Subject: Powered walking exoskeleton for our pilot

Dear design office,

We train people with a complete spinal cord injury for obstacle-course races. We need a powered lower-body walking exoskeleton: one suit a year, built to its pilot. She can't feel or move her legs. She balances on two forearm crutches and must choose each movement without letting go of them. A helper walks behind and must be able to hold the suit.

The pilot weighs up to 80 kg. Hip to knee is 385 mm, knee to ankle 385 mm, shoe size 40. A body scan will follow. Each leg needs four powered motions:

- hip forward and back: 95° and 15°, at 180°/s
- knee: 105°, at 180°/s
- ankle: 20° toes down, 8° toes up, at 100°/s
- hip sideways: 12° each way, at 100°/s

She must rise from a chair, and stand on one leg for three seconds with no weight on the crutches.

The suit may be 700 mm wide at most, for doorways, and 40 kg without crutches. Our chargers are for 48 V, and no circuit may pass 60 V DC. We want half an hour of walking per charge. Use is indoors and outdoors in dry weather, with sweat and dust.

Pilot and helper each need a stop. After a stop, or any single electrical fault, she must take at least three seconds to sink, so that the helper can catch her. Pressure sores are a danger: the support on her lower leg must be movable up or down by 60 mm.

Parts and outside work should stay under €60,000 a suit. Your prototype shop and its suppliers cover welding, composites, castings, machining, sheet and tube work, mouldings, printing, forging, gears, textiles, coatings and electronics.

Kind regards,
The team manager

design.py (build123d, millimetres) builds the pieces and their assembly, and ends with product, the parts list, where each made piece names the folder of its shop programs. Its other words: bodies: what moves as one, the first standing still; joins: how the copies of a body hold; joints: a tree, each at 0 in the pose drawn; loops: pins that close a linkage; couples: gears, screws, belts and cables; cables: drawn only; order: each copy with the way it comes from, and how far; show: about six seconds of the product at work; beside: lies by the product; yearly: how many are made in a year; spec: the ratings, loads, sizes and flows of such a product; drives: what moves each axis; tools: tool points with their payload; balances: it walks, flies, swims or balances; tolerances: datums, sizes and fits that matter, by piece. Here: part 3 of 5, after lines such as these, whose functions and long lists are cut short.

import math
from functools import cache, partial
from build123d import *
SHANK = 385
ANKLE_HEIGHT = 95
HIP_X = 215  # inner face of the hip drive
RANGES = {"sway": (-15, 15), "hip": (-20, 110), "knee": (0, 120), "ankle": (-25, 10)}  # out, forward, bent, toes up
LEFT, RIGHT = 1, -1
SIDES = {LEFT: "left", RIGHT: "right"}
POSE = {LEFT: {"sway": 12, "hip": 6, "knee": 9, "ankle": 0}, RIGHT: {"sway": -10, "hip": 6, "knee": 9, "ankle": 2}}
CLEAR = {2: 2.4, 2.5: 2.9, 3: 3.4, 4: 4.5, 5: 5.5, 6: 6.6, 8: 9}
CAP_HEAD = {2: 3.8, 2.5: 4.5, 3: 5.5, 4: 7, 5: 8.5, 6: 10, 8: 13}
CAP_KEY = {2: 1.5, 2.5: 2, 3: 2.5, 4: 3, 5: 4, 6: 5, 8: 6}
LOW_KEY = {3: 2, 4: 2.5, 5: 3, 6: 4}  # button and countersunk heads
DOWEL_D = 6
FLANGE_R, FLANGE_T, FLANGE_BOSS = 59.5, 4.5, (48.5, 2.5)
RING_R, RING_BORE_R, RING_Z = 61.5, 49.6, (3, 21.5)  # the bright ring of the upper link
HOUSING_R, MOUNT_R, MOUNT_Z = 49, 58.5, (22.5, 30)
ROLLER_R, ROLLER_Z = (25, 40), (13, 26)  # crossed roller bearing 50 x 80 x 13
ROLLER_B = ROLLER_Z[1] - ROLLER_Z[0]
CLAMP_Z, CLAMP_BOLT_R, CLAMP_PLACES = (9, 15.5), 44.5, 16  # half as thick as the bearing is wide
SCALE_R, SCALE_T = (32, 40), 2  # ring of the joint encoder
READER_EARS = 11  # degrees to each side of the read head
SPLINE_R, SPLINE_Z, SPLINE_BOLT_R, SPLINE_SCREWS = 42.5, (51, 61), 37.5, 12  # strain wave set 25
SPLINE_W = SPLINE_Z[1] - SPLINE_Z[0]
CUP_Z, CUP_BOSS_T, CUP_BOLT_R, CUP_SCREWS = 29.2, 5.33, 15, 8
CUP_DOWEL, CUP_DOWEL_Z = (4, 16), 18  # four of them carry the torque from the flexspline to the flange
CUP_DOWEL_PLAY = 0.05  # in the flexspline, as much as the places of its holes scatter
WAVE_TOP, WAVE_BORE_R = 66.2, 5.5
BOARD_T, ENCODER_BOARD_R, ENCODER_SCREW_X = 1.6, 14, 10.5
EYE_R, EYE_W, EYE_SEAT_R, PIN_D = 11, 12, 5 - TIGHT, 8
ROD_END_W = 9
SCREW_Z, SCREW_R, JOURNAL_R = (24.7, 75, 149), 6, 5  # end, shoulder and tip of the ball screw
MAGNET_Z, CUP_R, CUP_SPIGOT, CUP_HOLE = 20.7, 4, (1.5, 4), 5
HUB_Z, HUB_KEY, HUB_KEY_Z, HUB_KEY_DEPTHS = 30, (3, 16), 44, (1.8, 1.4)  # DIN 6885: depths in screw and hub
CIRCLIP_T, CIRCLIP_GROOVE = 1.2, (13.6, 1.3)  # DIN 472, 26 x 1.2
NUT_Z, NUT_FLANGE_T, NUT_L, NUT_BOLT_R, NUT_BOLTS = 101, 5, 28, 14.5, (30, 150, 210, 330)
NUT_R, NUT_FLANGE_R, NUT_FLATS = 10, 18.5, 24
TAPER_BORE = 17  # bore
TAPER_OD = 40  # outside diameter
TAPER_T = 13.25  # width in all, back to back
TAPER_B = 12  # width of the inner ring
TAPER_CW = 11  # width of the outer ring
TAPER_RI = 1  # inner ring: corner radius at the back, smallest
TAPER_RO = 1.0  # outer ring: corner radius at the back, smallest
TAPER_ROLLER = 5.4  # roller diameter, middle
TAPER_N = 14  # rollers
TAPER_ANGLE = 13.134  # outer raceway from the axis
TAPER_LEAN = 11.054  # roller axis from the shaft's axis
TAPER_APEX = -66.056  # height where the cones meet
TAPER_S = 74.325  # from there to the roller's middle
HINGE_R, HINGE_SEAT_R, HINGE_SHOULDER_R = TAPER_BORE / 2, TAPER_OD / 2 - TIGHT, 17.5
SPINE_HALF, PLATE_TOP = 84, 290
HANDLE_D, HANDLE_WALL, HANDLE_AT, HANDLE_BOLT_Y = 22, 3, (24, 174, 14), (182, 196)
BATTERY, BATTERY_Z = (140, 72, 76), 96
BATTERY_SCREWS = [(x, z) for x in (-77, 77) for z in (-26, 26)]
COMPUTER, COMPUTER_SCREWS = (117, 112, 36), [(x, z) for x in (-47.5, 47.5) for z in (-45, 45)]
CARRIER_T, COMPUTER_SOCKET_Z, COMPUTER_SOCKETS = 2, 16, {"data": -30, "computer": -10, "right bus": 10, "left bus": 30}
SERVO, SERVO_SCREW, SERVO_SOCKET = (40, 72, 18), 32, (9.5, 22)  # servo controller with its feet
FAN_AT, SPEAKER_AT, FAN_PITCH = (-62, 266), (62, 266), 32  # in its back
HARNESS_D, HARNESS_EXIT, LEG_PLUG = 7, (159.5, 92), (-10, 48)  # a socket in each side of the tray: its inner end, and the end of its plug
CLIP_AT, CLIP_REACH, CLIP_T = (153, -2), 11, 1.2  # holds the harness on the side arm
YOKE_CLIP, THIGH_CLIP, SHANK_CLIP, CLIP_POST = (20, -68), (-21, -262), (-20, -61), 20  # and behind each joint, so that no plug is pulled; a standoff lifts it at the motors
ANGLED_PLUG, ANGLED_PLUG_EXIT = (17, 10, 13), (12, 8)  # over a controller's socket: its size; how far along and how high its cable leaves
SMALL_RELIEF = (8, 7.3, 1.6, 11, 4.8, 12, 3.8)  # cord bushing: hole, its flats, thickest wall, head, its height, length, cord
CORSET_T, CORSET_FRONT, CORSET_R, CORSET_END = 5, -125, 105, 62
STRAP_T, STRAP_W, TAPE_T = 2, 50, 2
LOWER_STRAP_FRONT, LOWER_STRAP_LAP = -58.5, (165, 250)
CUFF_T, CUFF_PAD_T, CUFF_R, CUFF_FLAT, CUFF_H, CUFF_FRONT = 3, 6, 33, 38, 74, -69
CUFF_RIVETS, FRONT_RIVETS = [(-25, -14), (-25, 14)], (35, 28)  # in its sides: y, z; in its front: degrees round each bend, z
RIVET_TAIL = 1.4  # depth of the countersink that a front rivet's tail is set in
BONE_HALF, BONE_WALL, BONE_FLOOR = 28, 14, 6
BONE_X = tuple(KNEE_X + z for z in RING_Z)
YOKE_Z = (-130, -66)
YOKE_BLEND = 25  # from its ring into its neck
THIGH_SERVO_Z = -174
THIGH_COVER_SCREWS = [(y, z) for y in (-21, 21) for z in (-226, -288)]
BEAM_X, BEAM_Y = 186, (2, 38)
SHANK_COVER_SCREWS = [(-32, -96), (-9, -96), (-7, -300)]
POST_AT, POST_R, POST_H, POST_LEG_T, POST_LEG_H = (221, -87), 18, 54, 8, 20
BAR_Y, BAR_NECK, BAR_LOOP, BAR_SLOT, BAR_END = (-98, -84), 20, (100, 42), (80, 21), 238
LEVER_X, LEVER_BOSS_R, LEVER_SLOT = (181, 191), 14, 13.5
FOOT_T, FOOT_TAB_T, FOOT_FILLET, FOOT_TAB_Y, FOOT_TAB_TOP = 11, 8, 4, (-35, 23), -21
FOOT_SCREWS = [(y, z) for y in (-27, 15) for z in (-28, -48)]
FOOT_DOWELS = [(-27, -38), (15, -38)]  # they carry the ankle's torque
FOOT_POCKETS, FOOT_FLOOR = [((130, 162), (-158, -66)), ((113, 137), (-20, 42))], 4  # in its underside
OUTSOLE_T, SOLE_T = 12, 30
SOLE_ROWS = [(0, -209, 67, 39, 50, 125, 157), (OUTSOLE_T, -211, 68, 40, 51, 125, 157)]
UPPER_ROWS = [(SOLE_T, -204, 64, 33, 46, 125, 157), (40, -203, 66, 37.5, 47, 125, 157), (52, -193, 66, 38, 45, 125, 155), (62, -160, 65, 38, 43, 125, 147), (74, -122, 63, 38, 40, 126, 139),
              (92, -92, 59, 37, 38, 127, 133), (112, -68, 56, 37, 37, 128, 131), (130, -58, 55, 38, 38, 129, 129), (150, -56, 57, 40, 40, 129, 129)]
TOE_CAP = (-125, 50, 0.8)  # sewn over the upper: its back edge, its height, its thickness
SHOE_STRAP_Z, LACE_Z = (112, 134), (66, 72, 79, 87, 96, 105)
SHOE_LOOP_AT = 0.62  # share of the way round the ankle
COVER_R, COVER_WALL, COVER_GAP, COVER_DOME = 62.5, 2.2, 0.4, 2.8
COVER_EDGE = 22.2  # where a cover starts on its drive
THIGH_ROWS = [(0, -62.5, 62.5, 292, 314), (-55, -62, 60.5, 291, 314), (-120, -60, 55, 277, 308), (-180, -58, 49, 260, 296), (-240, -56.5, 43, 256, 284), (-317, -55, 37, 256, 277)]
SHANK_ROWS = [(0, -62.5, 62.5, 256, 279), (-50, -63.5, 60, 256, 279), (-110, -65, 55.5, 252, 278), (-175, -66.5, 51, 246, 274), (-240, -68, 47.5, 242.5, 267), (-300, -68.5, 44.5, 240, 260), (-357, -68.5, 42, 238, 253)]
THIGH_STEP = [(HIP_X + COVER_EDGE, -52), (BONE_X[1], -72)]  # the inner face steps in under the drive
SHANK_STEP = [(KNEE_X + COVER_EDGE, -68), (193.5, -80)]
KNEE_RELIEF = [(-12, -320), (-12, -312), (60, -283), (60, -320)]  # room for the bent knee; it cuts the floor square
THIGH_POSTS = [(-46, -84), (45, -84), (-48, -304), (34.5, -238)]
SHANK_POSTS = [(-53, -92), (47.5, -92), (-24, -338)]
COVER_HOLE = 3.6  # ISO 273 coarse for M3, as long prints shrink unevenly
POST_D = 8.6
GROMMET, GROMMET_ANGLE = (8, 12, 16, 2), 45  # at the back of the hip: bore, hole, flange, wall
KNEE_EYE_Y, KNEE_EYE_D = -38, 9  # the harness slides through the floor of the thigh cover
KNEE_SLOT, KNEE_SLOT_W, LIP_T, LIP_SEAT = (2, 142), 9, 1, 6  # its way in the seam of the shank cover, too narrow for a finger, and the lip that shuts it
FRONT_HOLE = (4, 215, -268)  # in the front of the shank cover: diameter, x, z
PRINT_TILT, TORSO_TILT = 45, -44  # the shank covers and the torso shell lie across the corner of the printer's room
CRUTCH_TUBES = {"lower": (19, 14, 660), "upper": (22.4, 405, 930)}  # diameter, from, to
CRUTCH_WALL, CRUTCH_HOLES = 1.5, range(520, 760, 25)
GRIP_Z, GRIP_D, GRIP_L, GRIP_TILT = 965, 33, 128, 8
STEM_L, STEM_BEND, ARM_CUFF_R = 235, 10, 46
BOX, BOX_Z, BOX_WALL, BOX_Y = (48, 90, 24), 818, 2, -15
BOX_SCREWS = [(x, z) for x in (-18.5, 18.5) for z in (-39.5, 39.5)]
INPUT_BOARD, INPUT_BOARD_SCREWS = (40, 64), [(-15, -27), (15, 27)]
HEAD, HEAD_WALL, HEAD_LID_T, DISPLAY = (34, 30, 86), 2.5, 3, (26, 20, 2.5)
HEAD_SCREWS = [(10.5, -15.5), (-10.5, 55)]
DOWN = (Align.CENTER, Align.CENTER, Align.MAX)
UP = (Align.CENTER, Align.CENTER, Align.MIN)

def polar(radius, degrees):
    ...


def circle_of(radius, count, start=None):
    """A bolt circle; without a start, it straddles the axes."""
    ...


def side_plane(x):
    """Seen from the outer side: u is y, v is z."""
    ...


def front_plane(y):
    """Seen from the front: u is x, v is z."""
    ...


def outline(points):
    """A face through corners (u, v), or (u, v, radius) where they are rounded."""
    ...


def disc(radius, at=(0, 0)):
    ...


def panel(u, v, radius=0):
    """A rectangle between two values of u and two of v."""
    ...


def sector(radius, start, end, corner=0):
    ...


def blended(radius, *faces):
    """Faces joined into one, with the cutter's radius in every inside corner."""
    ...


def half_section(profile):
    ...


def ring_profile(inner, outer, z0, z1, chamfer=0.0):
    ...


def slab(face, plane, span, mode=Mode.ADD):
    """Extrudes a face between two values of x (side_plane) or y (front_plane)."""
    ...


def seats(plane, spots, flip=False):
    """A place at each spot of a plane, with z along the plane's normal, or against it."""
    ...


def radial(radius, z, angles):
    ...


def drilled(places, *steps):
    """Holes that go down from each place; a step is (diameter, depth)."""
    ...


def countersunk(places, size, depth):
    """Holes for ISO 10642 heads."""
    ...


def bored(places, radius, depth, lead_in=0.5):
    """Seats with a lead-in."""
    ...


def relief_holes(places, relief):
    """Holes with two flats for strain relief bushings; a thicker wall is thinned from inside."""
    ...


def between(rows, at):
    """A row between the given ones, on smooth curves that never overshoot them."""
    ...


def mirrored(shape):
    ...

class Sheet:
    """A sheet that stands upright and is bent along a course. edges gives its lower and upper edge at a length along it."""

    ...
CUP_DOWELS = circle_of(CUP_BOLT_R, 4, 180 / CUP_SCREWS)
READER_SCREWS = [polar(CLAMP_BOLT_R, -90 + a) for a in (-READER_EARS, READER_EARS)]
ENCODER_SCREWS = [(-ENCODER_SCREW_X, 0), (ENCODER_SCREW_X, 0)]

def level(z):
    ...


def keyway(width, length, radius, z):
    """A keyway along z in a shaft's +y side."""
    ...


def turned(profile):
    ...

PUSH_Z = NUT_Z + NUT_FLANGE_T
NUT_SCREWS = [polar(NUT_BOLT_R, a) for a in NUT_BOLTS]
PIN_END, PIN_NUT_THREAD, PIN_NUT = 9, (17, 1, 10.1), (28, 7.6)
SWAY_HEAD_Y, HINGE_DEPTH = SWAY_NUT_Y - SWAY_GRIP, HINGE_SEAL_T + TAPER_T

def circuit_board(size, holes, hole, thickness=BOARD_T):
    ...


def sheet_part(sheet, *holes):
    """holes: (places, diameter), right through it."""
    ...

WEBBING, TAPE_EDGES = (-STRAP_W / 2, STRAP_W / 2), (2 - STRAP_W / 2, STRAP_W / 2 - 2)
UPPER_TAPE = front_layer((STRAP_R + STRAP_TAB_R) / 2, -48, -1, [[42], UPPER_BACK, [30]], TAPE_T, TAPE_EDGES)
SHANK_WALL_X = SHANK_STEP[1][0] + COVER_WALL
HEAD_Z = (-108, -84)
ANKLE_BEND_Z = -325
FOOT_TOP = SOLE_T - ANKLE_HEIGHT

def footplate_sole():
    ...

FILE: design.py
def footplate_tab():
    """Seen from above; it runs on past the edge of the sole."""
    inner, outer, (front, back) = LEVER_X[0] - FOOT_TAB_T, LEVER_X[0] + 10, FOOT_TAB_Y
    return outline([(inner, front, 3), (outer, front), (outer, back), (inner, back, 3)])


@cache
def make_left_footplate():  # bonded between the shoe's midsole and its upper
    with BuildPart() as plate:
        extrude(level(FOOT_TOP) * panel((90, 200), (-180, 70)), amount=FOOT_T, dir=(0, 0, -1))
        extrude(level(FOOT_TOP) * footplate_tab(), amount=FOOT_TAB_TOP - FOOT_TOP)
        fillet(plate.faces().filter_by(Axis.Z).sort_by(Axis.Z)[1].inner_wires()[0].edges(), FOOT_FILLET)
        extrude(level(FOOT_TOP - FOOT_T) * footplate_sole(), amount=ANKLE_HEIGHT, mode=Mode.INTERSECT)
        for across, along in FOOT_POCKETS:
            extrude(level(FOOT_TOP - FOOT_T) * panel(across, along, 9), amount=FOOT_T - FOOT_FLOOR, mode=Mode.SUBTRACT)
        drilled(seats(side_plane(LEVER_X[0]), FOOT_SCREWS), (5, FOOT_TAB_T))
        drilled(seats(side_plane(LEVER_X[0]), FOOT_DOWELS), (DOWEL_D + 0.02, FOOT_TAB_T))
    return plate.part


def make_right_footplate():
    return mirrored(make_left_footplate())


@cache
def make_left_midsole():  # the footplate lies in its pocket, and comes out at its side
    with BuildPart() as sole:
        extrude(shoe_sections(SOLE_ROWS, [OUTSOLE_T])[0], amount=SOLE_T - OUTSOLE_T, dir=(0, 0, 1))
        with BuildSketch(level(FOOT_TOP)):
            add(footplate_sole())
            offset(amount=0.4)
        extrude(amount=-FOOT_T, mode=Mode.SUBTRACT)
    return sole.part


def make_right_midsole():
    return mirrored(make_left_midsole())


# ================================================================ covers: an inner half round the bone, and a domed outer half
def cover_stations(rows, last):
    count = round(-last / 14)
    return [(last * k / count, *between(rows, last * k / count)) for k in range(count + 1)]


def cover_side(rows, inset, last):
    """A cover seen from the side: round over the drive, then down the link."""
    stations, radius = cover_stations(rows, last), COVER_R - inset
    front = [Vector(f + inset, z) for z, f, _, _, _ in stations]
    back = [Vector(b - inset, z) for z, _, b, _, _ in stations]
    return Face(Wire([Edge.make_three_point_arc(front[0], (0, radius), back[0]), Edge.make_spline(back), Edge.make_line(back[-1], front[-1]), Edge.make_spline(front[::-1])]))


def cover_front(rows, step, inset, past):
    """The inner half seen from the front: from its stepped inner face to the seam, or past it."""
    top, last = COVER_R + 1, rows[-1][0] - 1
    seam = [Vector(rows[0][3] + past, top), Vector(rows[0][3] + past, top / 2)] + [Vector(x + past, z) for z, _, _, x, _ in cover_stations(rows, last)]
    (x0, z0), (x1, z1) = step
    corners = [seam[-1], Vector(x1 + inset, last), Vector(x1 + inset, z1 - inset / 2), Vector(x0 + inset, z0 - inset / 2), Vector(x0 + inset, top), seam[0]]
    return Face(Wire([Edge.make_spline(seam), *(Edge.make_line(a, b) for a, b in zip(corners, corners[1:]))]))


def inner_half(rows, step, floor):
    """floor: whether its lower end is shut."""
    last, wide = rows[-1][0], (step[1][0] - 1, rows[0][3] + 2)
    with BuildPart() as room:
        slab(cover_side(rows, COVER_WALL, last + (COVER_WALL if floor else -1)), side_plane, wide)
        slab(cover_front(rows, step, COVER_WALL, 1), front_plane, (-80, 80), Mode.INTERSECT)
    with BuildPart() as half:
        slab(cover_side(rows, 0, last), side_plane, wide)
        slab(cover_front(rows, step, 0, -COVER_GAP), front_plane, (-80, 80), Mode.INTERSECT)
        add(room.part, mode=Mode.SUBTRACT)
        slab(disc(COVER_R - COVER_WALL - 0.2), side_plane, (step[0][0] - 1, step[0][0] + COVER_WALL + 1), Mode.SUBTRACT)
        slab(disc(RING_R + 2.5), side_plane, (wide[0], step[0][0] - 0.1), Mode.SUBTRACT)
    return half.part


def dome_section(z, front, back, seam, crown):
    """Across the outer half: a full, rounded arch that stands on the seam."""
    middle, half, high = (front + back) / 2, (back - front) / 2, crown - seam
    turns = [math.pi * (k / 16 - 0.55 * math.sin(math.pi * k / 8) / (2 * math.pi)) for k in range(17)]
    points = [Vector(seam + high * abs(math.sin(t)) ** (2 / COVER_DOME) * (0 < k < 16), middle + half * math.copysign(abs(math.cos(t)) ** (2 / COVER_DOME), math.cos(t)), z) for k, t in enumerate(turns)]
    return Wire([Edge.make_spline(points, parameters=list(range(17))), Edge.make_line(points[-1], points[0])])


def dome(rows, inset):
    """The outer half as a solid; with an inset, the room in it, which reaches past the seam."""
    radius, seam, last = COVER_R - inset, rows[0][3] - 0.3 * inset, rows[-1][0] + inset
    high, sections = rows[0][4] - inset - seam, []
    for angle in (87, 80, 70, 59, 48, 36, 24, 12):  # over the drive
        half, z = polar(radius, angle)
        sections.append(dome_section(z, -half, half, seam, seam + high * (1 - (z / radius) ** COVER_DOME) ** (1 / COVER_DOME)))
    stations = [(z, 1) for z, *_ in cover_stations(rows, last + 14)] + [(last + 7, 0.96), (last + 2.5, 0.8), (last, 0.5)]
    for z, share in stations:
        front, back, foot, crown = between(rows, z)
        foot -= 0.3 * inset
        sections.append(dome_section(z, front + inset, back - inset, foot, foot + share * (crown - inset - foot)))
    return Solid.make_loft(sections)


def outer_half(rows, wall_x, posts):
    """Its posts reach the wall of the inner half, and take heat-set inserts."""
    with BuildPart() as half:
        add(dome(rows, 0))
        add(dome(rows, COVER_WALL), mode=Mode.SUBTRACT)
        for y, z in posts:
            front, back, seam, crown = between(rows, z)
            across = (abs(y - (front + back) / 2) + POST_D / 2) / ((back - front) / 2)
            slab(disc(POST_D / 2, (y, z)), side_plane, (wall_x, seam + (crown - seam) * (1 - across**COVER_DOME) ** (1 / COVER_DOME) - 0.9))
        drilled(seats(side_plane(wall_x), posts, flip=True), (4, 8))
    return half.part


HIP_SEAM, KNEE_SEAM = THIGH_ROWS[0][3], SHANK_ROWS[0][3]
HIP_EYE = side_plane(HIP_SEAM).location * radial(COVER_R - 0.3, 0, [GROMMET_ANGLE])[0]
KNEE_EYE = seats(level(THIGH_ROWS[-1][0]), [(KNEE_SEAM, KNEE_EYE_Y)], flip=True)[0]


def harness_eyes(half):
    """Both lie in the seam of the thigh cover, so that the harness is laid in with its plugs on. half: -1 inner, 1 outer."""
    _, hole, flange, wall = GROMMET
    for place, radius in ((HIP_EYE, flange / 2 + 2.5), (KNEE_EYE, KNEE_EYE_D / 2 + 2.5)):
        with BuildPart() as boss:
            with Locations(place):
                Cylinder(radius, 7, align=DOWN)
            split(bisect_by=side_plane(place.position.X - COVER_GAP * (half < 0)), keep=Keep.TOP if half > 0 else Keep.BOTTOM)
        add(boss.part)
    drilled([HIP_EYE], (hole, wall))
    drilled([HIP_EYE * Pos(0, 0, 2)], (flange + 1, 2))
    drilled([HIP_EYE * Pos(0, 0, -wall)], (flange + 1, 7))
    for mouth in (KNEE_EYE, KNEE_EYE * Pos(0, 0, -7) * Rot(180, 0, 0)):
        bored([mouth], KNEE_EYE_D / 2, 4, 1)

def knee_slot():
    slab(sector(COVER_R + 5, *KNEE_SLOT), side_plane, (KNEE_SEAM - KNEE_SLOT_W / 2, KNEE_SEAM + KNEE_SLOT_W / 2), Mode.SUBTRACT)


LIP_R, LIP_HALF = COVER_R - COVER_WALL - LIP_T / 2, (KNEE_SLOT[1] - KNEE_SLOT[0]) / 2 - 1.5
KNEE_LIP = Sheet(tuple(Vector(*polar(LIP_R, 90 - LIP_HALF)) - Vector(*polar(1, 180 - LIP_HALF)))[:2], 180 - LIP_HALF, [1, (LIP_R, 2 * LIP_HALF), 1], LIP_T, (-KNEE_SLOT_W / 2 - LIP_SEAT, KNEE_SLOT_W / 2 - 0.2))


def make_knee_lip():  # glued in the inner half of the shank cover; the harness bends it aside where it passes
    return sheet_part(KNEE_LIP)


@cache
def make_left_thigh_inner_cover():
    wall = (BONE_X[1] - 1, BONE_X[1] + COVER_WALL + 1)
    with BuildPart() as cover:
        add(inner_half(THIGH_ROWS, THIGH_STEP, True))
        harness_eyes(-1)
        slab(blended(YOKE_BLEND - 1, disc(MOUNT_R + 1), panel((-BONE_HALF - 0.6, BONE_HALF + 0.6), (YOKE_Z[0] - 0.6, 0))), side_plane, (wall[0], HIP_X + COVER_EDGE + 3), Mode.SUBTRACT)
        slab(panel((-SERVO[0] / 2 - 1, SERVO[0] / 2 + 1), (THIGH_SERVO_Z - SERVO[1] / 2 - 1, THIGH_SERVO_Z + SERVO[1] / 2 + 1), 3), side_plane, wall, Mode.SUBTRACT)
        slab(outline(KNEE_RELIEF), side_plane, (wall[0], 300), Mode.SUBTRACT)
        drilled(seats(side_plane(wall[1]), THIGH_COVER_SCREWS + THIGH_POSTS), (COVER_HOLE, 5))
        drilled(seats(side_plane(wall[1]), [THIGH_CLIP]), (CLEAR[4], 5))
    return cover.part


@cache
def make_left_thigh_outer_cover():
    with BuildPart() as cover:
        add(outer_half(THIGH_ROWS, BONE_X[1] + COVER_WALL, THIGH_POSTS))
        harness_eyes(1)
        slab(outline(KNEE_RELIEF), side_plane, (200, 300), Mode.SUBTRACT)
    return cover.part


def make_right_thigh_inner_cover():
    return mirrored(make_left_thigh_inner_cover())


def make_right_thigh_outer_cover():
    return mirrored(make_left_thigh_outer_cover())


def tilted(shape, angle=PRINT_TILT):
    with BuildPart() as part:
        add(shape.transform_shape(Matrix(Rot(angle, 0, 0).wrapped.Transformation())))
    return part.part


@cache
def make_left_shank_inner_cover():
    wall = (SHANK_STEP[1][0] - 1, SHANK_WALL_X + 1)
    window = outline([(BEAM_Y[0] - 0.6, HEAD_Z[1] + 0.6), (BEAM_Y[0] - 0.6, ANKLE_BEND_Z + 5), (-16, -SHANK), (22, -SHANK), (BEAM_Y[1] + 0.6, ANKLE_BEND_Z), (BEAM_Y[1] + 0.6, HEAD_Z[1] + 0.6)])
    with BuildPart() as cover:
        add(inner_half(SHANK_ROWS, SHANK_STEP, False))
        knee_slot()
        slab(window, side_plane, wall, Mode.SUBTRACT)
        drilled(seats(side_plane(wall[1]), SHANK_COVER_SCREWS + SHANK_POSTS), (COVER_HOLE, 5))
        drilled(seats(front_plane(SHANK_ROWS[-1][1] - 1), [FRONT_HOLE[1:]]), (FRONT_HOLE[0], 6))
    return tilted(cover.part)


@cache
def make_left_shank_outer_cover():
    with BuildPart() as cover:
        add(outer_half(SHANK_ROWS, SHANK_WALL_X, SHANK_POSTS))
        knee_slot()
    return tilted(cover.part)


def make_right_shank_inner_cover():
    return mirrored(make_left_shank_inner_cover())


def make_right_shank_outer_cover():
    return mirrored(make_left_shank_outer_cover())


# ================================================================ the pilot's control on the right crutch
BOX_STRAPS = (-30, 30)
HEAD_BUTTONS = [(24, 15), (5, 15)]  # gait and go
GRIP_STOP, GRIP_STOP_D, GRIP_STOP_DEPTH = (44, 15), 16, 19  # the pilot's own stop, above them, so that she doesn't press it by chance
BOX_EXITS = [seats(front_plane(s * BOX[1] / 2), [(0, 15)], flip=s > 0)[0] for s in SIDES]  # the lead to the head, and the one to the backpack
HEAD_EXIT = seats(front_plane(-22), [(0, 15)])[0]
HEAD_Y, HEAD_FRONT = (-22, HEAD[2] - 22), HEAD[1] - HEAD_LID_T
HEAD_TOP = seats(front_plane(HEAD_Y[1]), [(0, HEAD_FRONT / 2)], flip=True)[0]
HEAD_CLAMP = seats(side_plane(-GRIP_D / 2 - 6.5), [(0, -6)], flip=True)[0]  # the set screw on the grip


def make_control_box():  # it opens toward +z; its two rings slide on the crutch's tube
    wide, high, deep = BOX
    tube = CRUTCH_TUBES["upper"][0] / 2
    with BuildPart() as box:
        extrude(panel((-wide / 2, wide / 2), (-high / 2, high / 2), 5), amount=deep)
        extrude(level(BOX_WALL) * panel((BOX_WALL - wide / 2, wide / 2 - BOX_WALL), (BOX_WALL - high / 2, high / 2 - BOX_WALL), 3), amount=deep, mode=Mode.SUBTRACT)
        with Locations(*BOX_SCREWS):
            Cylinder(4.2, deep, align=UP)
        with Locations(*INPUT_BOARD_SCREWS):
            Cylinder(4, 9, align=UP)
        drilled(seats(level(deep), BOX_SCREWS) + seats(level(9), INPUT_BOARD_SCREWS), (4, 7.5))
        for y in BOX_STRAPS:
            slab(disc(tube + 4.5, (0, BOX_Y)), front_plane, (y - 7, y + 7))
            slab(panel((-5, 5), (BOX_Y - tube - 6.2, BOX_Y)), front_plane, (y - 7, y + 7))
        slab(disc(tube + 0.2, (0, BOX_Y)), front_plane, (-high, high), Mode.SUBTRACT)
        drilled(seats(level(BOX_Y - tube - 6.2), [(0, y) for y in BOX_STRAPS], flip=True), (4, 7))
        relief_holes(BOX_EXITS, SMALL_RELIEF)
    return box.part


def make_control_lid():
    with BuildPart() as lid:
        extrude(panel((-BOX[0] / 2, BOX[0] / 2), (-BOX[1] / 2, BOX[1] / 2), 5), amount=3)
        chamfer(lid.edges().group_by(Axis.Z)[-1], 1)
        countersunk(seats(level(3), BOX_SCREWS), 3, 3)
    return lid.part


def make_input_board():
    return circuit_board(INPUT_BOARD, INPUT_BOARD_SCREWS, 3.2)


def head_outline():
    return panel((-HEAD[0] / 2, HEAD[0] / 2), HEAD_Y, 5)


def make_control_head():  # z runs forward from the end of the grip
    half, (wide, high, thick) = HEAD[0] / 2, DISPLAY
    with BuildPart() as head:
        extrude(head_outline(), amount=HEAD_FRONT)
        room = panel((HEAD_WALL - half, half - HEAD_WALL), (HEAD_Y[0] + HEAD_WALL, HEAD_Y[1] - HEAD_WALL - thick), 2.5)
        extrude(level(HEAD_WALL) * room, amount=HEAD_FRONT, mode=Mode.SUBTRACT)
        with Locations(*HEAD_SCREWS):
            Cylinder(4.4, HEAD_FRONT, align=UP)
        with Locations((0, 0, HEAD_WALL)):
            Cylinder(GRIP_D / 2 + HEAD_WALL, 14.5, align=DOWN)
        with Locations(HEAD_CLAMP):
            Cylinder(4.5, 6, align=DOWN)
        drilled(seats(level(0), [(0, 0)]), (GRIP_D + 0.4, 13))
        drilled([HEAD_CLAMP, *seats(level(HEAD_FRONT), HEAD_SCREWS)], (4, 7.5))
        drilled(seats(side_plane(half), HEAD_BUTTONS), (12.2, 3))  # under the thumb
        drilled(seats(side_plane(half), [GRIP_STOP]), (GRIP_STOP_D + 0.2, 3))
        with Locations(HEAD_TOP):  # the display lies sunk, over a slot for its plug
            Box(wide + 0.6, high + 0.6, thick, align=DOWN, mode=Mode.SUBTRACT)
            Box(11, 6, thick + HEAD_WALL, align=DOWN, mode=Mode.SUBTRACT)
        relief_holes([HEAD_EXIT], SMALL_RELIEF)
    return head.part


def make_head_lid():
    with BuildPart() as lid:
        extrude(head_outline(), amount=HEAD_LID_T)
        fillet(lid.edges().group_by(Axis.Z)[-1], 2)
        countersunk(seats(level(HEAD_LID_T), HEAD_SCREWS), 3, HEAD_LID_T)
    return lid.part


# ================================================================ bought: fasteners
def hex_socket(key, top, depth):
    with BuildSketch(level(top)) as socket:
        RegularPolygon(key / 2, 6, major_radius=False)
    extrude(socket.sketch, amount=-depth, mode=Mode.SUBTRACT)


def socket_screw(size, length, head, key, top, depth):
    with BuildPart() as screw:
        revolve(half_section([(0, -length), (size / 2, -length, 0.1 * size), *head, (0, top)]), Axis.Z)
        hex_socket(key, top, depth)
    return screw.part


def make_cap_screw(size, length):  # ISO 4762
    return socket_screw(size, length, [(size / 2, 0), (CAP_HEAD[size] / 2, 0), (CAP_HEAD[size] / 2, size, 0.08 * size)], CAP_KEY[size], size, 0.55 * size)


def make_countersunk_screw(size, length):  # ISO 10642
    return socket_screw(size, length, [(size / 2, -0.62 * size), (1.12 * size, 0)], LOW_KEY[size], 0, 0.44 * size)


def make_button_screw(size, length):  # ISO 7380
    head = [(size / 2, 0), (0.95 * size, 0), (0.95 * size, 0.08 * size), (0.86 * size, 0.22 * size), (0.66 * size, 0.42 * size), (0.42 * size, 0.55 * size)]
    return socket_screw(size, length, head, LOW_KEY[size], 0.55 * size, 0.35 * size)


def make_set_screw(size, length):  # ISO 4026
    return socket_screw(size, length, [(size / 2, 0)], size / 2, 0, 0.5 * size)


def make_shoulder_screw():  # ISO 7379, 8 x 25, M6
    return socket_screw(6, 11, [(3, -2.6), (2.3, -2.6), (2.3, 0), (3.99, 0), (3.99, 25), (6.5, 25), (6.5, 30.5, 0.5)], 4, 30.5, 3.3)


def make_nut(size, flats, height):
    with BuildPart() as nut:
        with BuildSketch():
            RegularPolygon(flats / 2, 6, major_radius=False)
            Circle(size / 2, mode=Mode.SUBTRACT)
        extrude(amount=height)
    return nut.part


def make_round_nut():  # M17 x 1, with a locking insert in its collar
    wide, high = PIN_NUT
    with BuildPart() as nut:
        revolve(half_section([(HINGE_R, 0), (wide / 2, 0, 0.8), (wide / 2, 5.5, 0.4), (11.8, 5.5), (11.8, high, 0.6), (HINGE_R, high)]), Axis.Z)
        with PolarLocations(wide / 2, 4):
            Box(4, 4, 2 * high, mode=Mode.SUBTRACT)
    return nut.part


def make_ring(bore, outside, height):
    """Washers, bushes, magnets and plain rings, standing on z = 0."""
    return turned(ring_profile(bore / 2, outside / 2, 0, height))


def make_dowel(length, diameter=DOWEL_D):  # ISO 8734
    return turned(ring_profile(0, diameter / 2, 0, length, diameter / 10))


def make_rivet(diameter, grip):  # as set, with a round head at each end
    radius, high = 0.875 * diameter, 0.6 * diameter
    with BuildPart() as rivet:
        with BuildSketch(Plane.XZ):
            with BuildLine():
                Polyline((radius, 0), (diameter / 2, 0), (diameter / 2, -grip), (radius, -grip))
                TangentArc((0, -grip - high), (radius, -grip), tangent=(1, 0))
                Line((0, -grip - high), (0, high))
                TangentArc((0, high), (radius, 0), tangent=(1, 0))
            make_face()
        revolve(axis=Axis.Z)
    return rivet.part


def make_flush_rivet():  # as set, with its tail in a countersink
    with BuildPart() as rivet:
        with BuildSketch(Plane.XZ):
            with BuildLine():
                Polyline((3.5, 0), (2, 0), (2, RIVET_TAIL + 0.05 - CUFF_T), (2.05 + RIVET_TAIL, -CUFF_T), (0, -CUFF_T), (0, 2.4))
                TangentArc((0, 2.4), (3.5, 0), tangent=(1, 0))
            make_face()
        revolve(axis=Axis.Z)
    return rivet.part


def make_insert():  # heat-set, M3
    return turned(ring_profile(1.5, 2, -6, 0))


def make_standoff(size, length):  # male below
    with BuildPart() as standoff:
        with BuildSketch():
            RegularPolygon(CAP_HEAD[size] / 2, 6, major_radius=False)
        extrude(amount=length)
        Cylinder(size / 2, 2 * size, align=DOWN)
        drilled(seats(level(length), [(0, 0)]), (size, standoff_thread(size, length)))
    return standoff.part


def standoff_thread(size, length):
    return min(length - 1, 2 * size + 2)


def make_key(width, length):  # DIN 6885 A
    with BuildPart() as key:
        extrude(keyway(width, length, 0, 0), amount=-width)
    return key.part


def make_o_ring(bore, cord):
    with BuildPart() as ring:
        Torus((bore + cord) / 2, cord / 2)
    return ring.part


def make_circlip():  # DIN 472
    with BuildPart() as ring:
        with BuildSketch():
            Circle(CIRCLIP_GROOVE[0])
            with Locations((0, -0.6)):
                Circle(11.4, mode=Mode.SUBTRACT)
            with Locations((-4.5, -10.2), (4.5, -10.2)):
                Circle(2)
                Circle(1, mode=Mode.SUBTRACT)
            Rectangle(5, 14, align=(Align.CENTER, Align.MAX), mode=Mode.SUBTRACT)
        extrude(amount=CIRCLIP_T)
    return ring.part


def make_lock_pin():  # z = 0 is under its knob
    with BuildPart() as pin:
        revolve(half_section([(0, -POST_H), (2.98, -POST_H, 0.8), (2.98, 0), (5, 0), (5, 4), (6, 5), (6, 16, 1.5), (0, 16)]), Axis.Z)
        with Locations((0, 2.1, (BAR_NECK - POST_H) / 2 - 0.8)):
            Sphere(1.4)  # its sprung ball
    return pin.part


# ================================================================ bought: bearings, gears, motors and encoders
def make_inner_ring(bore, shoulder, width):
    return turned([(bore / 2, 0, 0.3), (shoulder / 2, 0), (shoulder / 2, width), (bore / 2, width, 0.3)])


def make_outer_ring(shoulder, outside, width):
    """With its balls and shields, which lie a little below the faces."""
    inner, race = shoulder / 2 + 0.1, shoulder / 2 + 0.3 * (outside - shoulder)
    return turned([(inner, 0.3), (race, 0.3), (race, 0), (outside / 2, 0, 0.3), (outside / 2, width, 0.3), (race, width), (race, width - 0.3), (inner, width - 0.3)])


def make_taper_outer_ring():
    slope = math.tan(math.radians(TAPER_ANGLE))
    with BuildPart() as ring:
        Cylinder(TAPER_OD / 2, TAPER_CW, align=(Align.CENTER, Align.CENTER, Align.MIN))
        fillet(ring.edges().filter_by(GeomType.CIRCLE).sort_by(Axis.Z)[0], TAPER_RO)
        Cone(0.04 - TAPER_APEX * slope, 0.04 + (TAPER_CW - TAPER_APEX) * slope, TAPER_CW, align=(Align.CENTER, Align.CENTER, Align.MIN), mode=Mode.SUBTRACT)
    return ring.part


def make_taper_inner_ring():
    half = math.radians(TAPER_ANGLE - TAPER_LEAN)  # the roller's own taper
    slope = math.tan(math.radians(TAPER_LEAN) - half)
    long = 0.68 * TAPER_B
    low, high = TAPER_T - 0.87 * TAPER_B, TAPER_T - 0.19 * TAPER_B  # the raceway lies between two ribs
    r_low, r_high = (low - TAPER_APEX) * slope + 0.05, (high - TAPER_APEX) * slope + 0.05
    cage = (TAPER_BORE + TAPER_OD) / 4 + 0.2 * TAPER_ROLLER
    flare = 0.41 * TAPER_B * math.tan(math.radians(TAPER_LEAN))
    with BuildPart() as ring:
        with Locations((0, 0, (low + high) / 2)):
            Cone(cage - flare, cage + flare, 0.82 * TAPER_B)
            Cone(cage - flare - 0.12 * TAPER_ROLLER, cage + flare - 0.12 * TAPER_ROLLER, 0.82 * TAPER_B, mode=Mode.SUBTRACT)
        with Locations(*[Rot(0, 0, 360 * k / TAPER_N) * Pos(0, 0, TAPER_APEX) * Rot(0, TAPER_LEAN, 0) * Pos(0, 0, TAPER_S) for k in range(TAPER_N)]):
            Cone((TAPER_S - long / 2) * math.tan(half), (TAPER_S + long / 2) * math.tan(half), long)
        with BuildSketch(Plane.XZ):
            Polygon((TAPER_BORE / 2, TAPER_T - TAPER_B), (r_low + 0.12 * TAPER_ROLLER, TAPER_T - TAPER_B), (r_low + 0.12 * TAPER_ROLLER, low), (r_low, low), (r_high, high),
                    (r_high + 0.35 * TAPER_ROLLER, high), (r_high + 0.35 * TAPER_ROLLER, TAPER_T), (TAPER_BORE / 2, TAPER_T), align=None)
        revolve(axis=Axis.Z)
        fillet(ring.edges().filter_by(GeomType.CIRCLE).group_by(Axis.Z)[-1].sort_by(SortBy.RADIUS)[0], TAPER_RI)
    return ring.part


def make_hinge_seal():  # clamped with the inner ring; its rim runs on the outer ring's face
    return turned([(HINGE_R, TAPER_T), (18.4, TAPER_T, 0.6), (18.4, TAPER_CW), (18.7, TAPER_CW), (18.7, HINGE_DEPTH, 0.8), (HINGE_R, HINGE_DEPTH)])


def roller_track(land, ridge):
    """The rollers' V, between two lands."""
    pitch, half, middle = 32.15, 3.46, ROLLER_B / 2
    return [(pitch + land, 0), (pitch + land, middle - half), *([(pitch, middle - half)] * ridge), (pitch + half + land * (not ridge), middle), *([(pitch, middle + half)] * ridge), (pitch + land, middle + half), (pitch + land, ROLLER_B)]


def make_roller_inner_ring():
    return turned([(ROLLER_R[0], 0, 0.65), *roller_track(-0.25, True), (ROLLER_R[0], ROLLER_B, 0.65)])


def make_roller_outer_ring():
    return turned([(ROLLER_R[1], 0, 0.65), *roller_track(0.25, False), (ROLLER_R[1], ROLLER_B, 0.65)])


def make_circular_spline():
    with BuildPart() as spline:
        revolve(half_section(ring_profile(31.81, SPLINE_R, 0, SPLINE_W, 0.85)), Axis.Z)
        drilled(seats(level(SPLINE_W), circle_of(SPLINE_BOLT_R, SPLINE_SCREWS, 0)), (CLEAR[4], SPLINE_W))
    return spline.part


def make_flexspline():
    r, t, low = 31.53, 0.76, CUP_Z - SPLINE_Z[0]
    with BuildPart() as cup:
        revolve(half_section([(10, low), (20, low), (20, low + t / 2), (r - 4 * t, low + t / 2), (r - t / 2, low + 4 * t), (r - t / 2, -t), (r, 0), (r, SPLINE_W), (r - 1.5 * t, SPLINE_W),
                              (r - 1.5 * t, low + 4.5 * t), (r - 4.5 * t, low + 1.5 * t), (20, low + 1.5 * t), (20, low + CUP_BOSS_T), (10, low + CUP_BOSS_T)]), Axis.Z)
        drilled(seats(level(low + CUP_BOSS_T), circle_of(CUP_BOLT_R, CUP_SCREWS, 0)), (CLEAR[4], CUP_BOSS_T))
        drilled(seats(level(low + CUP_BOSS_T), CUP_DOWELS), (CUP_DOWEL[0] + CUP_DOWEL_PLAY, CUP_BOSS_T))  # ordered with these pin holes
    return cup.part


def make_wave_generator():
    face, top, hub, race, ball = SPLINE_W - 0.3, WAVE_TOP - SPLINE_Z[0], 12.55, 26.04, 2.22
    with BuildPart() as plug:
        revolve(half_section([(WAVE_BORE_R, 0), (30.16, 0), (30.16, face), (race + 0.8 * ball, face), (race + 0.8 * ball, SPLINE_W / 2), (race - 0.8 * ball, SPLINE_W / 2), (race - 0.8 * ball, face),
                              (hub, face), (hub, top), (WAVE_BORE_R, top)]), Axis.Z)
        with Locations((0, 0, SPLINE_W / 2)):
            with PolarLocations(race, 23):
                Sphere(ball)
        extrude(panel((-2, 2), (0, WAVE_BORE_R + 1.8)), amount=top, mode=Mode.SUBTRACT)
        drilled(radial(hub, (SPLINE_W + top) / 2, (0, -90)), (4, hub))
    return plug.part


def make_stator(motor):
    with BuildPart() as stack:
        revolve(half_section(ring_profile(motor["gap"], motor["outer"], 0, motor["stack"])), Axis.Z)
        with PolarLocations(motor["gap"], 18):
            Box(2.4, 1.2, motor["stack"], align=UP, mode=Mode.SUBTRACT)  # slot mouths
    return stack.part


def make_windings(motor):
    inner, outer = motor["gap"] + 1.3, motor["outer"] - motor["rim"]
    with BuildPart() as windings:
        for z in (-motor["ends"], motor["stack"]):
            revolve(half_section(ring_profile(inner, outer, z, z + motor["ends"])), Axis.Z)
        ends = windings.edges().filter_by(GeomType.CIRCLE).group_by(Axis.Z)
        chamfer(ends[0] + ends[-1], 0.3 * motor["ends"])
        for z in (-motor["ends"], motor["stack"] + motor["ends"]):
            with Locations((0, 0, z)):
                with PolarLocations((inner + outer) / 2, 18):
                    Box(outer - inner + 2, 1, 1.5 * motor["ends"], mode=Mode.SUBTRACT)  # between the coils
    return windings.part


def make_rotor(motor):
    with BuildPart() as rotor:
        revolve(half_section(ring_profile(motor["bore"], motor["gap"] - 0.6, -2, motor["stack"] + 2)), Axis.Z)
        with PolarLocations(motor["gap"] - 0.6, 20):
            Box(1.1 * (motor["gap"] - 0.6 - motor["bore"]), 0.5, 4 * motor["stack"], mode=Mode.SUBTRACT)  # between the magnets
    return rotor.part


def make_read_head():
    with BuildPart() as head:
        with BuildSketch(level(CLAMP_Z[0])):
            add(sector(47.5, -90 - READER_EARS - 4, -90 + READER_EARS + 4))
            Circle(SCALE_R[0] - 1, mode=Mode.SUBTRACT)
        extrude(amount=-1)
        with BuildSketch(level(CLAMP_Z[0])):
            add(sector(SCALE_R[1] + 1, -90 - READER_EARS, -90 + READER_EARS))
            Circle(SCALE_R[0], mode=Mode.SUBTRACT)
        extrude(amount=FLANGE_T + SCALE_T + 0.3 - CLAMP_Z[0])
        drilled(seats(level(CLAMP_Z[0]), READER_SCREWS), (2.2, 1))
    return head.part


def make_ball_screw():  # its end is machined to order, with a hole for the magnet cup
    end, shoulder, tip = SCREW_Z
    with BuildPart() as screw:
        revolve(half_section([(0, end + CUP_HOLE), (CUP_SPIGOT[0], end + CUP_HOLE), (CUP_SPIGOT[0], end), (JOURNAL_R, end), (JOURNAL_R, shoulder), (SCREW_R, shoulder), (SCREW_R, tip, 0.5), (0, tip)]), Axis.Z)
        extrude(keyway(*HUB_KEY, JOURNAL_R, HUB_KEY_Z).rotate(Axis.Z, -90), amount=HUB_KEY_DEPTHS[0], dir=(-1, 0, 0), mode=Mode.SUBTRACT)
    return screw.part


def make_ball_nut():
    with BuildPart() as nut:
        revolve(half_section([(SCREW_R + 0.2, NUT_Z), (NUT_FLANGE_R, NUT_Z), (NUT_FLANGE_R, PUSH_Z), (NUT_R, PUSH_Z), (NUT_R, NUT_Z + NUT_L, 0.8), (SCREW_R + 0.2, NUT_Z + NUT_L)]), Axis.Z)
        Box(2 * NUT_FLANGE_R, NUT_FLATS, 400, mode=Mode.INTERSECT)
        drilled(seats(level(PUSH_Z), NUT_SCREWS), (CLEAR[4], NUT_FLANGE_T))
    return nut.part


def make_rod_end():  # M8, male; its stud points to -z
    with BuildPart() as body:
        Cylinder(12, ROD_END_W, rotation=(90, 0, 0))
        fillet(body.edges().filter_by(GeomType.CIRCLE), 1.3)
        revolve(half_section([(0, -42), (4, -42, 0.9), (4, -17), (4.4, -13), (4.4, -10), (0, -10)]), Axis.Z)
        Sphere(7.97, mode=Mode.SUBTRACT)
    return body.part


def make_rod_end_ball():
    with BuildPart() as ball:
        Sphere(7.94)
        Box(16, EYE_W, 16, mode=Mode.INTERSECT)
        Cylinder(PIN_D / 2, EYE_W, rotation=(90, 0, 0), mode=Mode.SUBTRACT)
    return ball.part


# ================================================================ bought: electrics
def make_servo_controller():
    wide, long, high = SERVO
    with BuildPart() as servo:
        extrude(panel((-wide / 2, wide / 2), (-long / 2, long / 2), 3), amount=3)
        Box(wide, long - 16, high - 5, align=UP)
        with Locations((0, 0, high - 5)):
            with GridLocations(2 * SERVO_SOCKET[0], 2 * SERVO_SOCKET[1], 2, 2):
                Box(15, 8, 5, align=UP)
        drilled(seats(level(3), [(0, -SERVO_SCREW), (0, SERVO_SCREW)]), (CLEAR[3], 3))
    return servo.part


def make_battery():
    wide, deep, high = BATTERY
    with BuildPart() as pack:
        extrude(panel((-wide / 2, wide / 2), (-high / 2, high / 2), 6), amount=deep)
        extrude(panel((-SPINE_HALF + 1, SPINE_HALF - 1), (-32, 32), 4), amount=4)
        drilled(seats(level(4), BATTERY_SCREWS), (CLEAR[4], 4))
    return pack.part


def make_computer():
    with BuildPart() as computer:
        with BuildSketch():
            RectangleRounded(*COMPUTER[:2], 8)
        extrude(amount=COMPUTER[2])
        drilled(seats(level(0), COMPUTER_SCREWS, flip=True), (3, 8))
        with Locations(*((-COMPUTER[0] / 2, y, COMPUTER_SOCKET_Z) for y in COMPUTER_SOCKETS.values())):
            Box(20, 16, 13, mode=Mode.SUBTRACT)
    return computer.part


def make_stop_button():
    with BuildPart() as body:
        revolve(half_section([(0, -47), (10.5, -47), (10.5, -13), (11, -13), (11, 0), (14.75, 0), (14.75, 11, 2), (0, 11)]), Axis.Z)
    return body.part


def make_stop_button_head():
    return turned([(0, 11), (8, 11), (8, 20), (15, 24), (15, 35), (11, 38), (0, 39)])


def make_push_button(barrel, depth):
    return turned([(0, -depth), (barrel / 2, -depth), (barrel / 2, 0), (barrel / 2 + 1, 0), (barrel / 2 + 1, 2, 0.6), (0.37 * barrel, 2), (0.37 * barrel, 4, 0.5), (0, 4)])


def make_socket():  # M12, with an M16 x 1.5 thread in the panel
    return turned([(0, -19), (4.2, -19), (4.2, -15), (8, -15), (8, 0), (10, 0), (10, 4, 0.6), (6, 4), (6, -5), (4.2, -5), (4.2, 3), (0, 3)])


def make_plug():  # M12
    return turned([(4.3, -4), (6, -4), (6, 4), (7.5, 4), (7.5, 17), (6.5, 17), (6.5, 34), (3.5, 44), (0, 44), (0, 3.2), (4.3, 3.2)])


def make_leg_socket():  # with an M20 x 1 thread in the panel, and one for its plug
    return turned([(0, LEG_PLUG[0]), (10, LEG_PLUG[0], 0.6), (10, 0), (12.5, 0), (12.5, 3, 0.6), (10, 3), (10, 13, 0.6), (0, 13)])


def make_leg_plug():
    return turned([(10, 5), (12, 5, 0.5), (12, 20, 0.5), (10, 20), (10, 38), (5.5, LEG_PLUG[1]), (0, LEG_PLUG[1]), (0, 13), (10, 13)])


def make_strain_relief(hole, flats, wall, head, high, length, cord):  # z = 0 is on the outside of the wall
    with BuildPart() as bushing:
        revolve(half_section([(cord / 2, high - length), (hole / 2 - 0.9, high - length), (hole / 2 + 0.5, -wall - 0.1), (hole / 2 - 0.1, -wall - 0.1), (hole / 2 - 0.1, 0), (cord / 2, 0)]), Axis.Z)
        Box(2 * hole, flats - 0.2, 2 * length, mode=Mode.INTERSECT)
        Box(2 * hole, 0.3, length, align=DOWN, mode=Mode.SUBTRACT)  # between its halves
        revolve(half_section([(cord / 2, 0), (head / 2, 0), (head / 2, high, 0.8), (cord / 2, high)]), Axis.Z)
    return bushing.part


def make_p_clip():  # the screw is on z, the cable runs along x
    radius = HARNESS_D / 2 + CLIP_T
    with BuildPart() as clip:
        extrude(panel((-5, 5), (-5, CLIP_REACH - 1), 0.8), amount=2 * CLIP_T)
        slab(disc(radius, (CLIP_REACH, radius)), side_plane, (-5, 5))
        slab(disc(HARNESS_D / 2, (CLIP_REACH, radius)), side_plane, (-5, 5), Mode.SUBTRACT)
        drilled(seats(level(2 * CLIP_T), [(0, 0)]), (4.4, 2 * CLIP_T))
    return clip.part


def make_grommet():  # z = 0 is on the outside of the wall
    bore, hole, flange = (d / 2 for d in GROMMET[:3])
    wall = GROMMET[3]
    return turned([(bore, 2, 0.4), (flange, 2, 0.8), (flange, 0), (hole, 0), (hole, -wall), (flange, -wall), (flange, -wall - 2, 0.8), (bore, -wall - 2, 0.4)])


def make_angled_plug():  # z = 0 is on the socket, and its cable leaves along y
    (wide, long, high), (reach, lift) = ANGLED_PLUG, ANGLED_PLUG_EXIT
    with BuildPart() as plug:
        extrude(level(-4) * panel((-wide / 2, wide / 2), (-long / 2, long / 2), 1), amount=high + 4)
        Box(14.98, 7.98, 4, align=DOWN, mode=Mode.SUBTRACT)
        slab(disc(HARNESS_D / 2 + 1, (0, lift)), front_plane, (0, reach))
    return plug.part


def make_fan():
    with BuildPart() as fan:
        with BuildSketch():
            RectangleRounded(40, 40, 3)
            Circle(19, mode=Mode.SUBTRACT)
            Circle(10)
            with PolarLocations(14.5, 7):
                Rectangle(12, 4, rotation=20)
            with Locations(*circle_of(FAN_PITCH / math.sqrt(2), 4)):
                Circle(CLEAR[3] / 2, mode=Mode.SUBTRACT)
        extrude(amount=10)
    return fan.part


def make_speaker():
    return turned([(0, 1.5), (12, 0), (14, 0), (14, 2), (7, 3.5), (7, 5), (0, 5)])


def make_display():
    with BuildPart() as display:
        Box(*DISPLAY, align=UP)
    return display.part


# ================================================================ bought: buckles, shoes and crutches
LADDER_R = CORSET_R + CORSET_T / 2


def make_ladder_strap():  # about the axis of the corset's left front
    with BuildPart() as strap:
        Sheet((0, -LADDER_R - 1), 0, [(LADDER_R + 1, 88)], 2, (-10, 10)).form()
        with PolarLocations(LADDER_R + 2, 36, -84, 78):
            Box(2, 1.8, 16)
    return strap.part


def make_ratchet_buckle():  # z stands out from the strap
    with BuildPart() as buckle:
        slab(outline([(-26, -2), (-24, 7, 3), (4, 13, 6), (22, 10, 4), (24, -2)]), front_plane, (-14, 14))
        slab(panel((-30, 30), (-3, 3.2)), front_plane, (-10.4, 10.4), Mode.SUBTRACT)
        extrude(level(6) * panel((0, 17), (-8.5, 8.5), 3), amount=10, mode=Mode.SUBTRACT)
        slab(outline([(-34, 3), (-20, 3), (-20, 7), (-32, 6)]), front_plane, (-9, 9))
        extrude(level(3.2) * panel((-50, -28), (-8, 8), 7), amount=2)  # its anchor tab, with the head of its rivet
        with Locations((-42, 0, 5.2)):
            Cone(4, 2.5, 1.5, align=UP)
    return buckle.part


def make_strap_loop():
    with BuildPart() as loop:
        with BuildSketch():
            RectangleRounded(16, STRAP_W + 9, 4)
            RectangleRounded(8, STRAP_W + 1, 1.5, mode=Mode.SUBTRACT)
        extrude(amount=4)
    return loop.part


def make_upper_strap_tape():  # hook and loop, shut: one half is sewn to each layer
    return sheet_part(UPPER_TAPE)


def make_lower_strap_tape():
    with BuildPart() as tape:
        Box(LOWER_STRAP_LAP[1] - LOWER_STRAP_LAP[0], TAPE_T, 2 * TAPE_EDGES[1])
    return tape.part


def make_calf_buckle():  # its base lies on x = 0, and its cam bites into the strap
    with BuildPart() as buckle:
        slab(panel((-31, -18), (-23, 23), 3), side_plane, (-STRAP_T, 0))
        for s in SIDES:
            extrude(level(s * 19.5) * outline([(0, -21), (-11, -19, 4), (-11, 6, 4), (0, 6)]), amount=3.5, dir=(0, 0, s))
        extrude(outline([(0.3 - STRAP_T, -9, 1), (-10, -12, 3), (-10, 1, 6), (-6, 17, 0.8), (-4, 17, 0.8), (-5, 2, 3), (0.3 - STRAP_T, -2, 1)]), amount=19.5, both=True)
        drilled(seats(side_plane(0), CUFF_RIVETS), (3.1, STRAP_T))
    return buckle.part


def shoe_section(z, toe, heel, heel_half, toe_half, heel_x, toe_x, grow=0.0):
    points = []
    for k in range(24):
        c, s = math.cos(k * math.pi / 12), math.sin(k * math.pi / 12)
        along = math.copysign(abs(s) ** 0.85, s)
        share = min((1 - along) * 0.62, 1) ** 2.5  # it stays narrow as far as the waist
        half = heel_half + (toe_half - heel_half) * share + grow
        points.append(Vector(heel_x + (toe_x - heel_x) * ((1 - along) / 2) ** 1.4 + half * math.copysign(abs(c) ** 0.72, c), (toe + heel) / 2 + along * ((heel - toe) / 2 + grow), z - ANKLE_HEIGHT))
    return Face(Wire([Edge.make_spline(points, periodic=True, parameters=list(range(25)))]))


def shoe_sections(rows, heights, grow=0.0):
    return [shoe_section(z, *between(rows, z), grow) for z in heights]


@cache
def make_left_outsole():
    with BuildPart() as sole:
        loft(shoe_sections(SOLE_ROWS, (0, 3, OUTSOLE_T)))
    return sole.part


@cache
def make_left_shoe_upper():  # whole: the footplate's tab stands outside it
    top, (edge, high, thick) = UPPER_ROWS[-1][0], TOE_CAP
    with BuildPart() as upper:
        loft(shoe_sections(UPPER_ROWS, (SOLE_T, 35, 40, 45, high), thick))
        slab(panel((80, 220), (-ANKLE_HEIGHT, 0)), front_plane, (edge, 80), Mode.SUBTRACT)
        loft(shoe_sections(UPPER_ROWS, (SOLE_T, 35, 40, 48, 54, 59, 65, 73, 84, 100, 116, 132, top)))
        loft(shoe_sections(UPPER_ROWS, (SOLE_T + 4, 46, 58, 72, 92, 120, top + 1), -8), mode=Mode.SUBTRACT)
        collar = [(-36, top + 2), (-22, top - 11, 12), (25, top - 8, 40), (70, top - 14), (70, top + 2)]  # the tongue stands above it
        slab(outline(collar).moved(Location((0, -ANKLE_HEIGHT, 0))), side_plane, (80, 190), Mode.SUBTRACT)
        toes = [(between(UPPER_ROWS, z), z) for z in LACE_Z]
        with Locations(*(Location((row[5], row[0] + 3, z - ANKLE_HEIGHT), (0, 6 * (-1) ** k, 0)) for k, (row, z) in enumerate(toes))):
            Box(40, 9, 3.5)  # laces
    return upper.part

@cache
def make_shoe_strap():
    heights = (SHOE_STRAP_Z[0], sum(SHOE_STRAP_Z) / 2, SHOE_STRAP_Z[1])
    with BuildPart() as strap:
        loft(shoe_sections(UPPER_ROWS, heights, 2.2))
        edge = shoe_sections(UPPER_ROWS, heights[1:2], 2.2)[0].edge()
        along = edge % SHOE_LOOP_AT
        loop = panel((-7, 7), (-14, 14), 3) - panel((-4, 4), (-10.5, 10.5), 1)  # the strap is folded back through it
        extrude(Plane(edge @ SHOE_LOOP_AT, along, along.cross(Vector(0, 0, 1))) * loop, amount=3, both=True)
        loft(shoe_sections(UPPER_ROWS, (heights[0] - 6, *heights, heights[2] + 6), -0.1), mode=Mode.SUBTRACT)
    return strap.part


def make_right_outsole():
    return mirrored(make_left_outsole())


def make_right_shoe_upper():
    return mirrored(make_left_shoe_upper())


def make_right_shoe_strap():
    return mirrored(make_shoe_strap())


def make_handle_plug():  # its ribs press on the bore of the tube
    rib = HANDLE_D / 2 - HANDLE_WALL + 0.02
    return turned([(0, 4), (HANDLE_D / 2, 4, 1.5), (HANDLE_D / 2, 0), (rib, 0), (rib, -12, 1), (rib - 2, -12), (rib - 2, 0), (0, 0)])


def make_crutch_tip():
    tube, start, _ = CRUTCH_TUBES["lower"]
    return turned([(0, 0), (20, 0, 3), (20, 16), (17, 21), (17.5, 27), (15, 33), (14, 62, 2), (tube / 2 - 0.3, 62), (tube / 2 - 0.3, start), (0, start)])


def make_crutch_tube(which):
    diameter, start, end = CRUTCH_TUBES[which]
    with BuildPart() as tube:
        revolve(half_section(ring_profile(diameter / 2 - CRUTCH_WALL, diameter / 2, start, end)), Axis.Z)
        if which == "upper":
            revolve(half_section(ring_profile(diameter / 2 - CRUTCH_WALL, diameter / 2 + 2.5, start, start + 26, 1.5)), Axis.Z)
            revolve(half_section(ring_profile(diameter / 2 - CRUTCH_WALL, diameter / 2 + 2, CRUTCH_HOLES[3] - 8, CRUTCH_HOLES[3] + 8, 1)), Axis.Z)  # collar of the snap button
            drilled([place for z in CRUTCH_HOLES for place in radial(diameter, z, [0])], (6.5, 2 * diameter))
        else:
            with Locations((0, 0, CRUTCH_HOLES[3])):
                Cylinder(3, diameter + 11, rotation=(0, 90, 0))  # snap button
    return tube.part


GRIP = Pos(0, 0, GRIP_Z) * Rot(90 + GRIP_TILT, 0, 0)  # z runs forward along the grip
STEM = Pos(0, 0, GRIP_Z) * Rot(-STEM_BEND, 0, 0)


def make_crutch_handle():
    tube, _, end = CRUTCH_TUBES["upper"]
    with BuildPart() as cuff:
        revolve(half_section(ring_profile(ARM_CUFF_R - 3.5, ARM_CUFF_R, -85, 0)), Axis.Z)
        slab(outline([(-60, 0), (-60, -34), (-8, -40, 40), (32, -85), (60, -85), (60, 0)]), side_plane, (-60, 60), Mode.INTERSECT)
        slab(outline([(-20, 5), (-8, -8, 10), (-8, -28, 10), (-20, -42), (20, -42), (8, -28, 10), (8, -8, 10), (20, 5)]), front_plane, (-60, 0), Mode.SUBTRACT)
    with BuildPart() as handle:
        revolve(half_section([(tube / 2, end - 45), (14, end - 45, 1.5), (15.5, end + 10), (15.5, GRIP_Z + 12, 4), (0, GRIP_Z + 12), (0, end), (tube / 2, end)]), Axis.Z)
        add(turned([(0, 0), (13, 0), (13, 18), (GRIP_D / 2, 34), (GRIP_D / 2 + 1, 70), (GRIP_D / 2, 105), (GRIP_D / 2, GRIP_L, 1.5), (10, GRIP_L), (10, GRIP_L - 2), (0, GRIP_L - 2)]).moved(GRIP))
        add(turned([(0, 0), (12.5, 0), (10, 60), (9, STEM_L - 30), (5, STEM_L - 8), (0, STEM_L - 8)]).moved(STEM))
        add(cuff.part.moved(STEM * Pos(0, -ARM_CUFF_R - 2, STEM_L)))
    return handle.part


# ================================================================ where each copy lies, and how it goes in
PLACES, BODIES, JOINS, JOINTS, COUPLES, LOOPS, DRIVES, CABLES = {}, {"pelvis": []}, [], [], [], [], [], []
CRUTCH_COPIES, BARRELS, SERVOS, CLIPS = [], {}, {}, {}
HERE = Location()
OUT, IN, BACK, FRONT, ABOVE, BELOW = (1, 0, 0), (-1, 0, 0), (0, 1, 0), (0, -1, 0), (0, 0, 1), (0, 0, -1)


def handed(side, place):
    """A place on the left side, or its mirror image on the right."""
    plane, flip = Plane(place), lambda v: Vector(side * v.X, v.Y, v.Z)
    return Plane(flip(plane.origin), flip(plane.x_dir) * side, flip(plane.z_dir)).location


def up(z):
    return Pos(0, 0, z)


def seat(plane, spot=(0, 0), flip=False):
    return seats(plane, [spot], flip)[0]


def behind(y, spot=(0, 0)):
    """Facing the back, upright."""
    return seat(front_plane(y), spot, flip=True) * Rot(0, 0, 180)


class Group:
    """Pieces that are put together about one frame. It notes each copy's place, body and step in the order."""

    def __init__(self, name, frame, body, side=LEFT):
        self.name, self.frame, self.body, self.side, self.steps = name, frame, body, side, []

    def aside(self, name, body=None):
        return Group(f"{self.name} {name}", self.frame, body or self.body, self.side)

    def on(self, frame, body, side=None):
        """Goes on with the same steps, in another frame."""
        other = Group(self.name, frame, body, side or self.side)
        other.steps = self.steps
        return other

    def place(self, local):
        return self.frame * handed(self.side, local)

    def point(self, *at):
        return [round(v, 4) for v in self.place(Pos(*at)).position]

    def way(self, along, local=HERE):
        return [round(v, 6) for v in self.place(local * Pos(*along)).position - self.place(local).position]

    def note(self, piece, local=HERE, body=None):
        piece = piece.replace("Own", SIDES[self.side].title())
        PLACES.setdefault(piece, []).append(self.place(local))
        BODIES.setdefault(body or self.body, []).append(f"{piece}-{len(PLACES[piece])}")
        return BODIES[body or self.body][-1]

    def step(self, copies, way, travel=None, local=HERE):
        """way: a direction, a list of moves, or how it is formed in place."""
        how = {"in_place": way} if isinstance(way, str) else {"path": [self.way(move) for move in way]} if isinstance(way, list) else {"from": self.way(way, local), "travel": travel}
        self.steps.append({"put": copies, **(how if self.steps else {})})
        return copies

    def put(self, piece, local=HERE, way=ABOVE, travel=100, body=None, **joins):
        """joins: kind=copy"""
        copy = self.step([self.note(piece, local, body)], way, travel)[0]
        JOINS.extend([copy, other, kind] for kind, other in joins.items())
        return copy

    def drive_in(self, piece, places, travel=40, body=None, **joins):
        """Screws, nuts and pins, each from its own +z."""
        copies = self.step([self.note(piece, place, body) for place in places], ABOVE, travel, places[0])
        JOINS.extend([copy, other, kind] for copy in copies for kind, other in joins.items())
        return copies

    def unit(self, pieces, local=HERE, way=ABOVE, travel=100):
        """The parts of a bought unit: {piece: body}."""
        return self.step([self.note(piece, local, body) for piece, body in pieces.items()], way, travel)

    def bearing(self, name, local, way, housing, turning, travel=60):
        outer, inner = self.unit({f"{name} outer ring": None, f"{name} inner ring": turning}, local, way, travel)
        JOINS.append([outer, housing, "press"])
        return inner

    def take(self, group, way, travel=100):
        self.steps.append({"group": group.name, "steps": group.steps})
        self.step(["@" + group.name], way, travel)

    def joint(self, name, on, moves, at, axis, kind="hinge", **more):
        JOINTS.append({"name": name, "type": kind, "on": on, "moves": moves, "at": self.point(*at), "axis": self.way(axis), **more})


def limits(side, axis):
    return [end - POSE[side][axis] for end in RANGES[axis]]


def fit_encoder_board(group, face):
    """face: on the wall that carries it, with z toward the magnet."""
    group.drive_in("Encoder board", [face])
    group.drive_in("Cap screw M2x4", [face * Pos(*spot, BOARD_T) for spot in ENCODER_SCREWS])
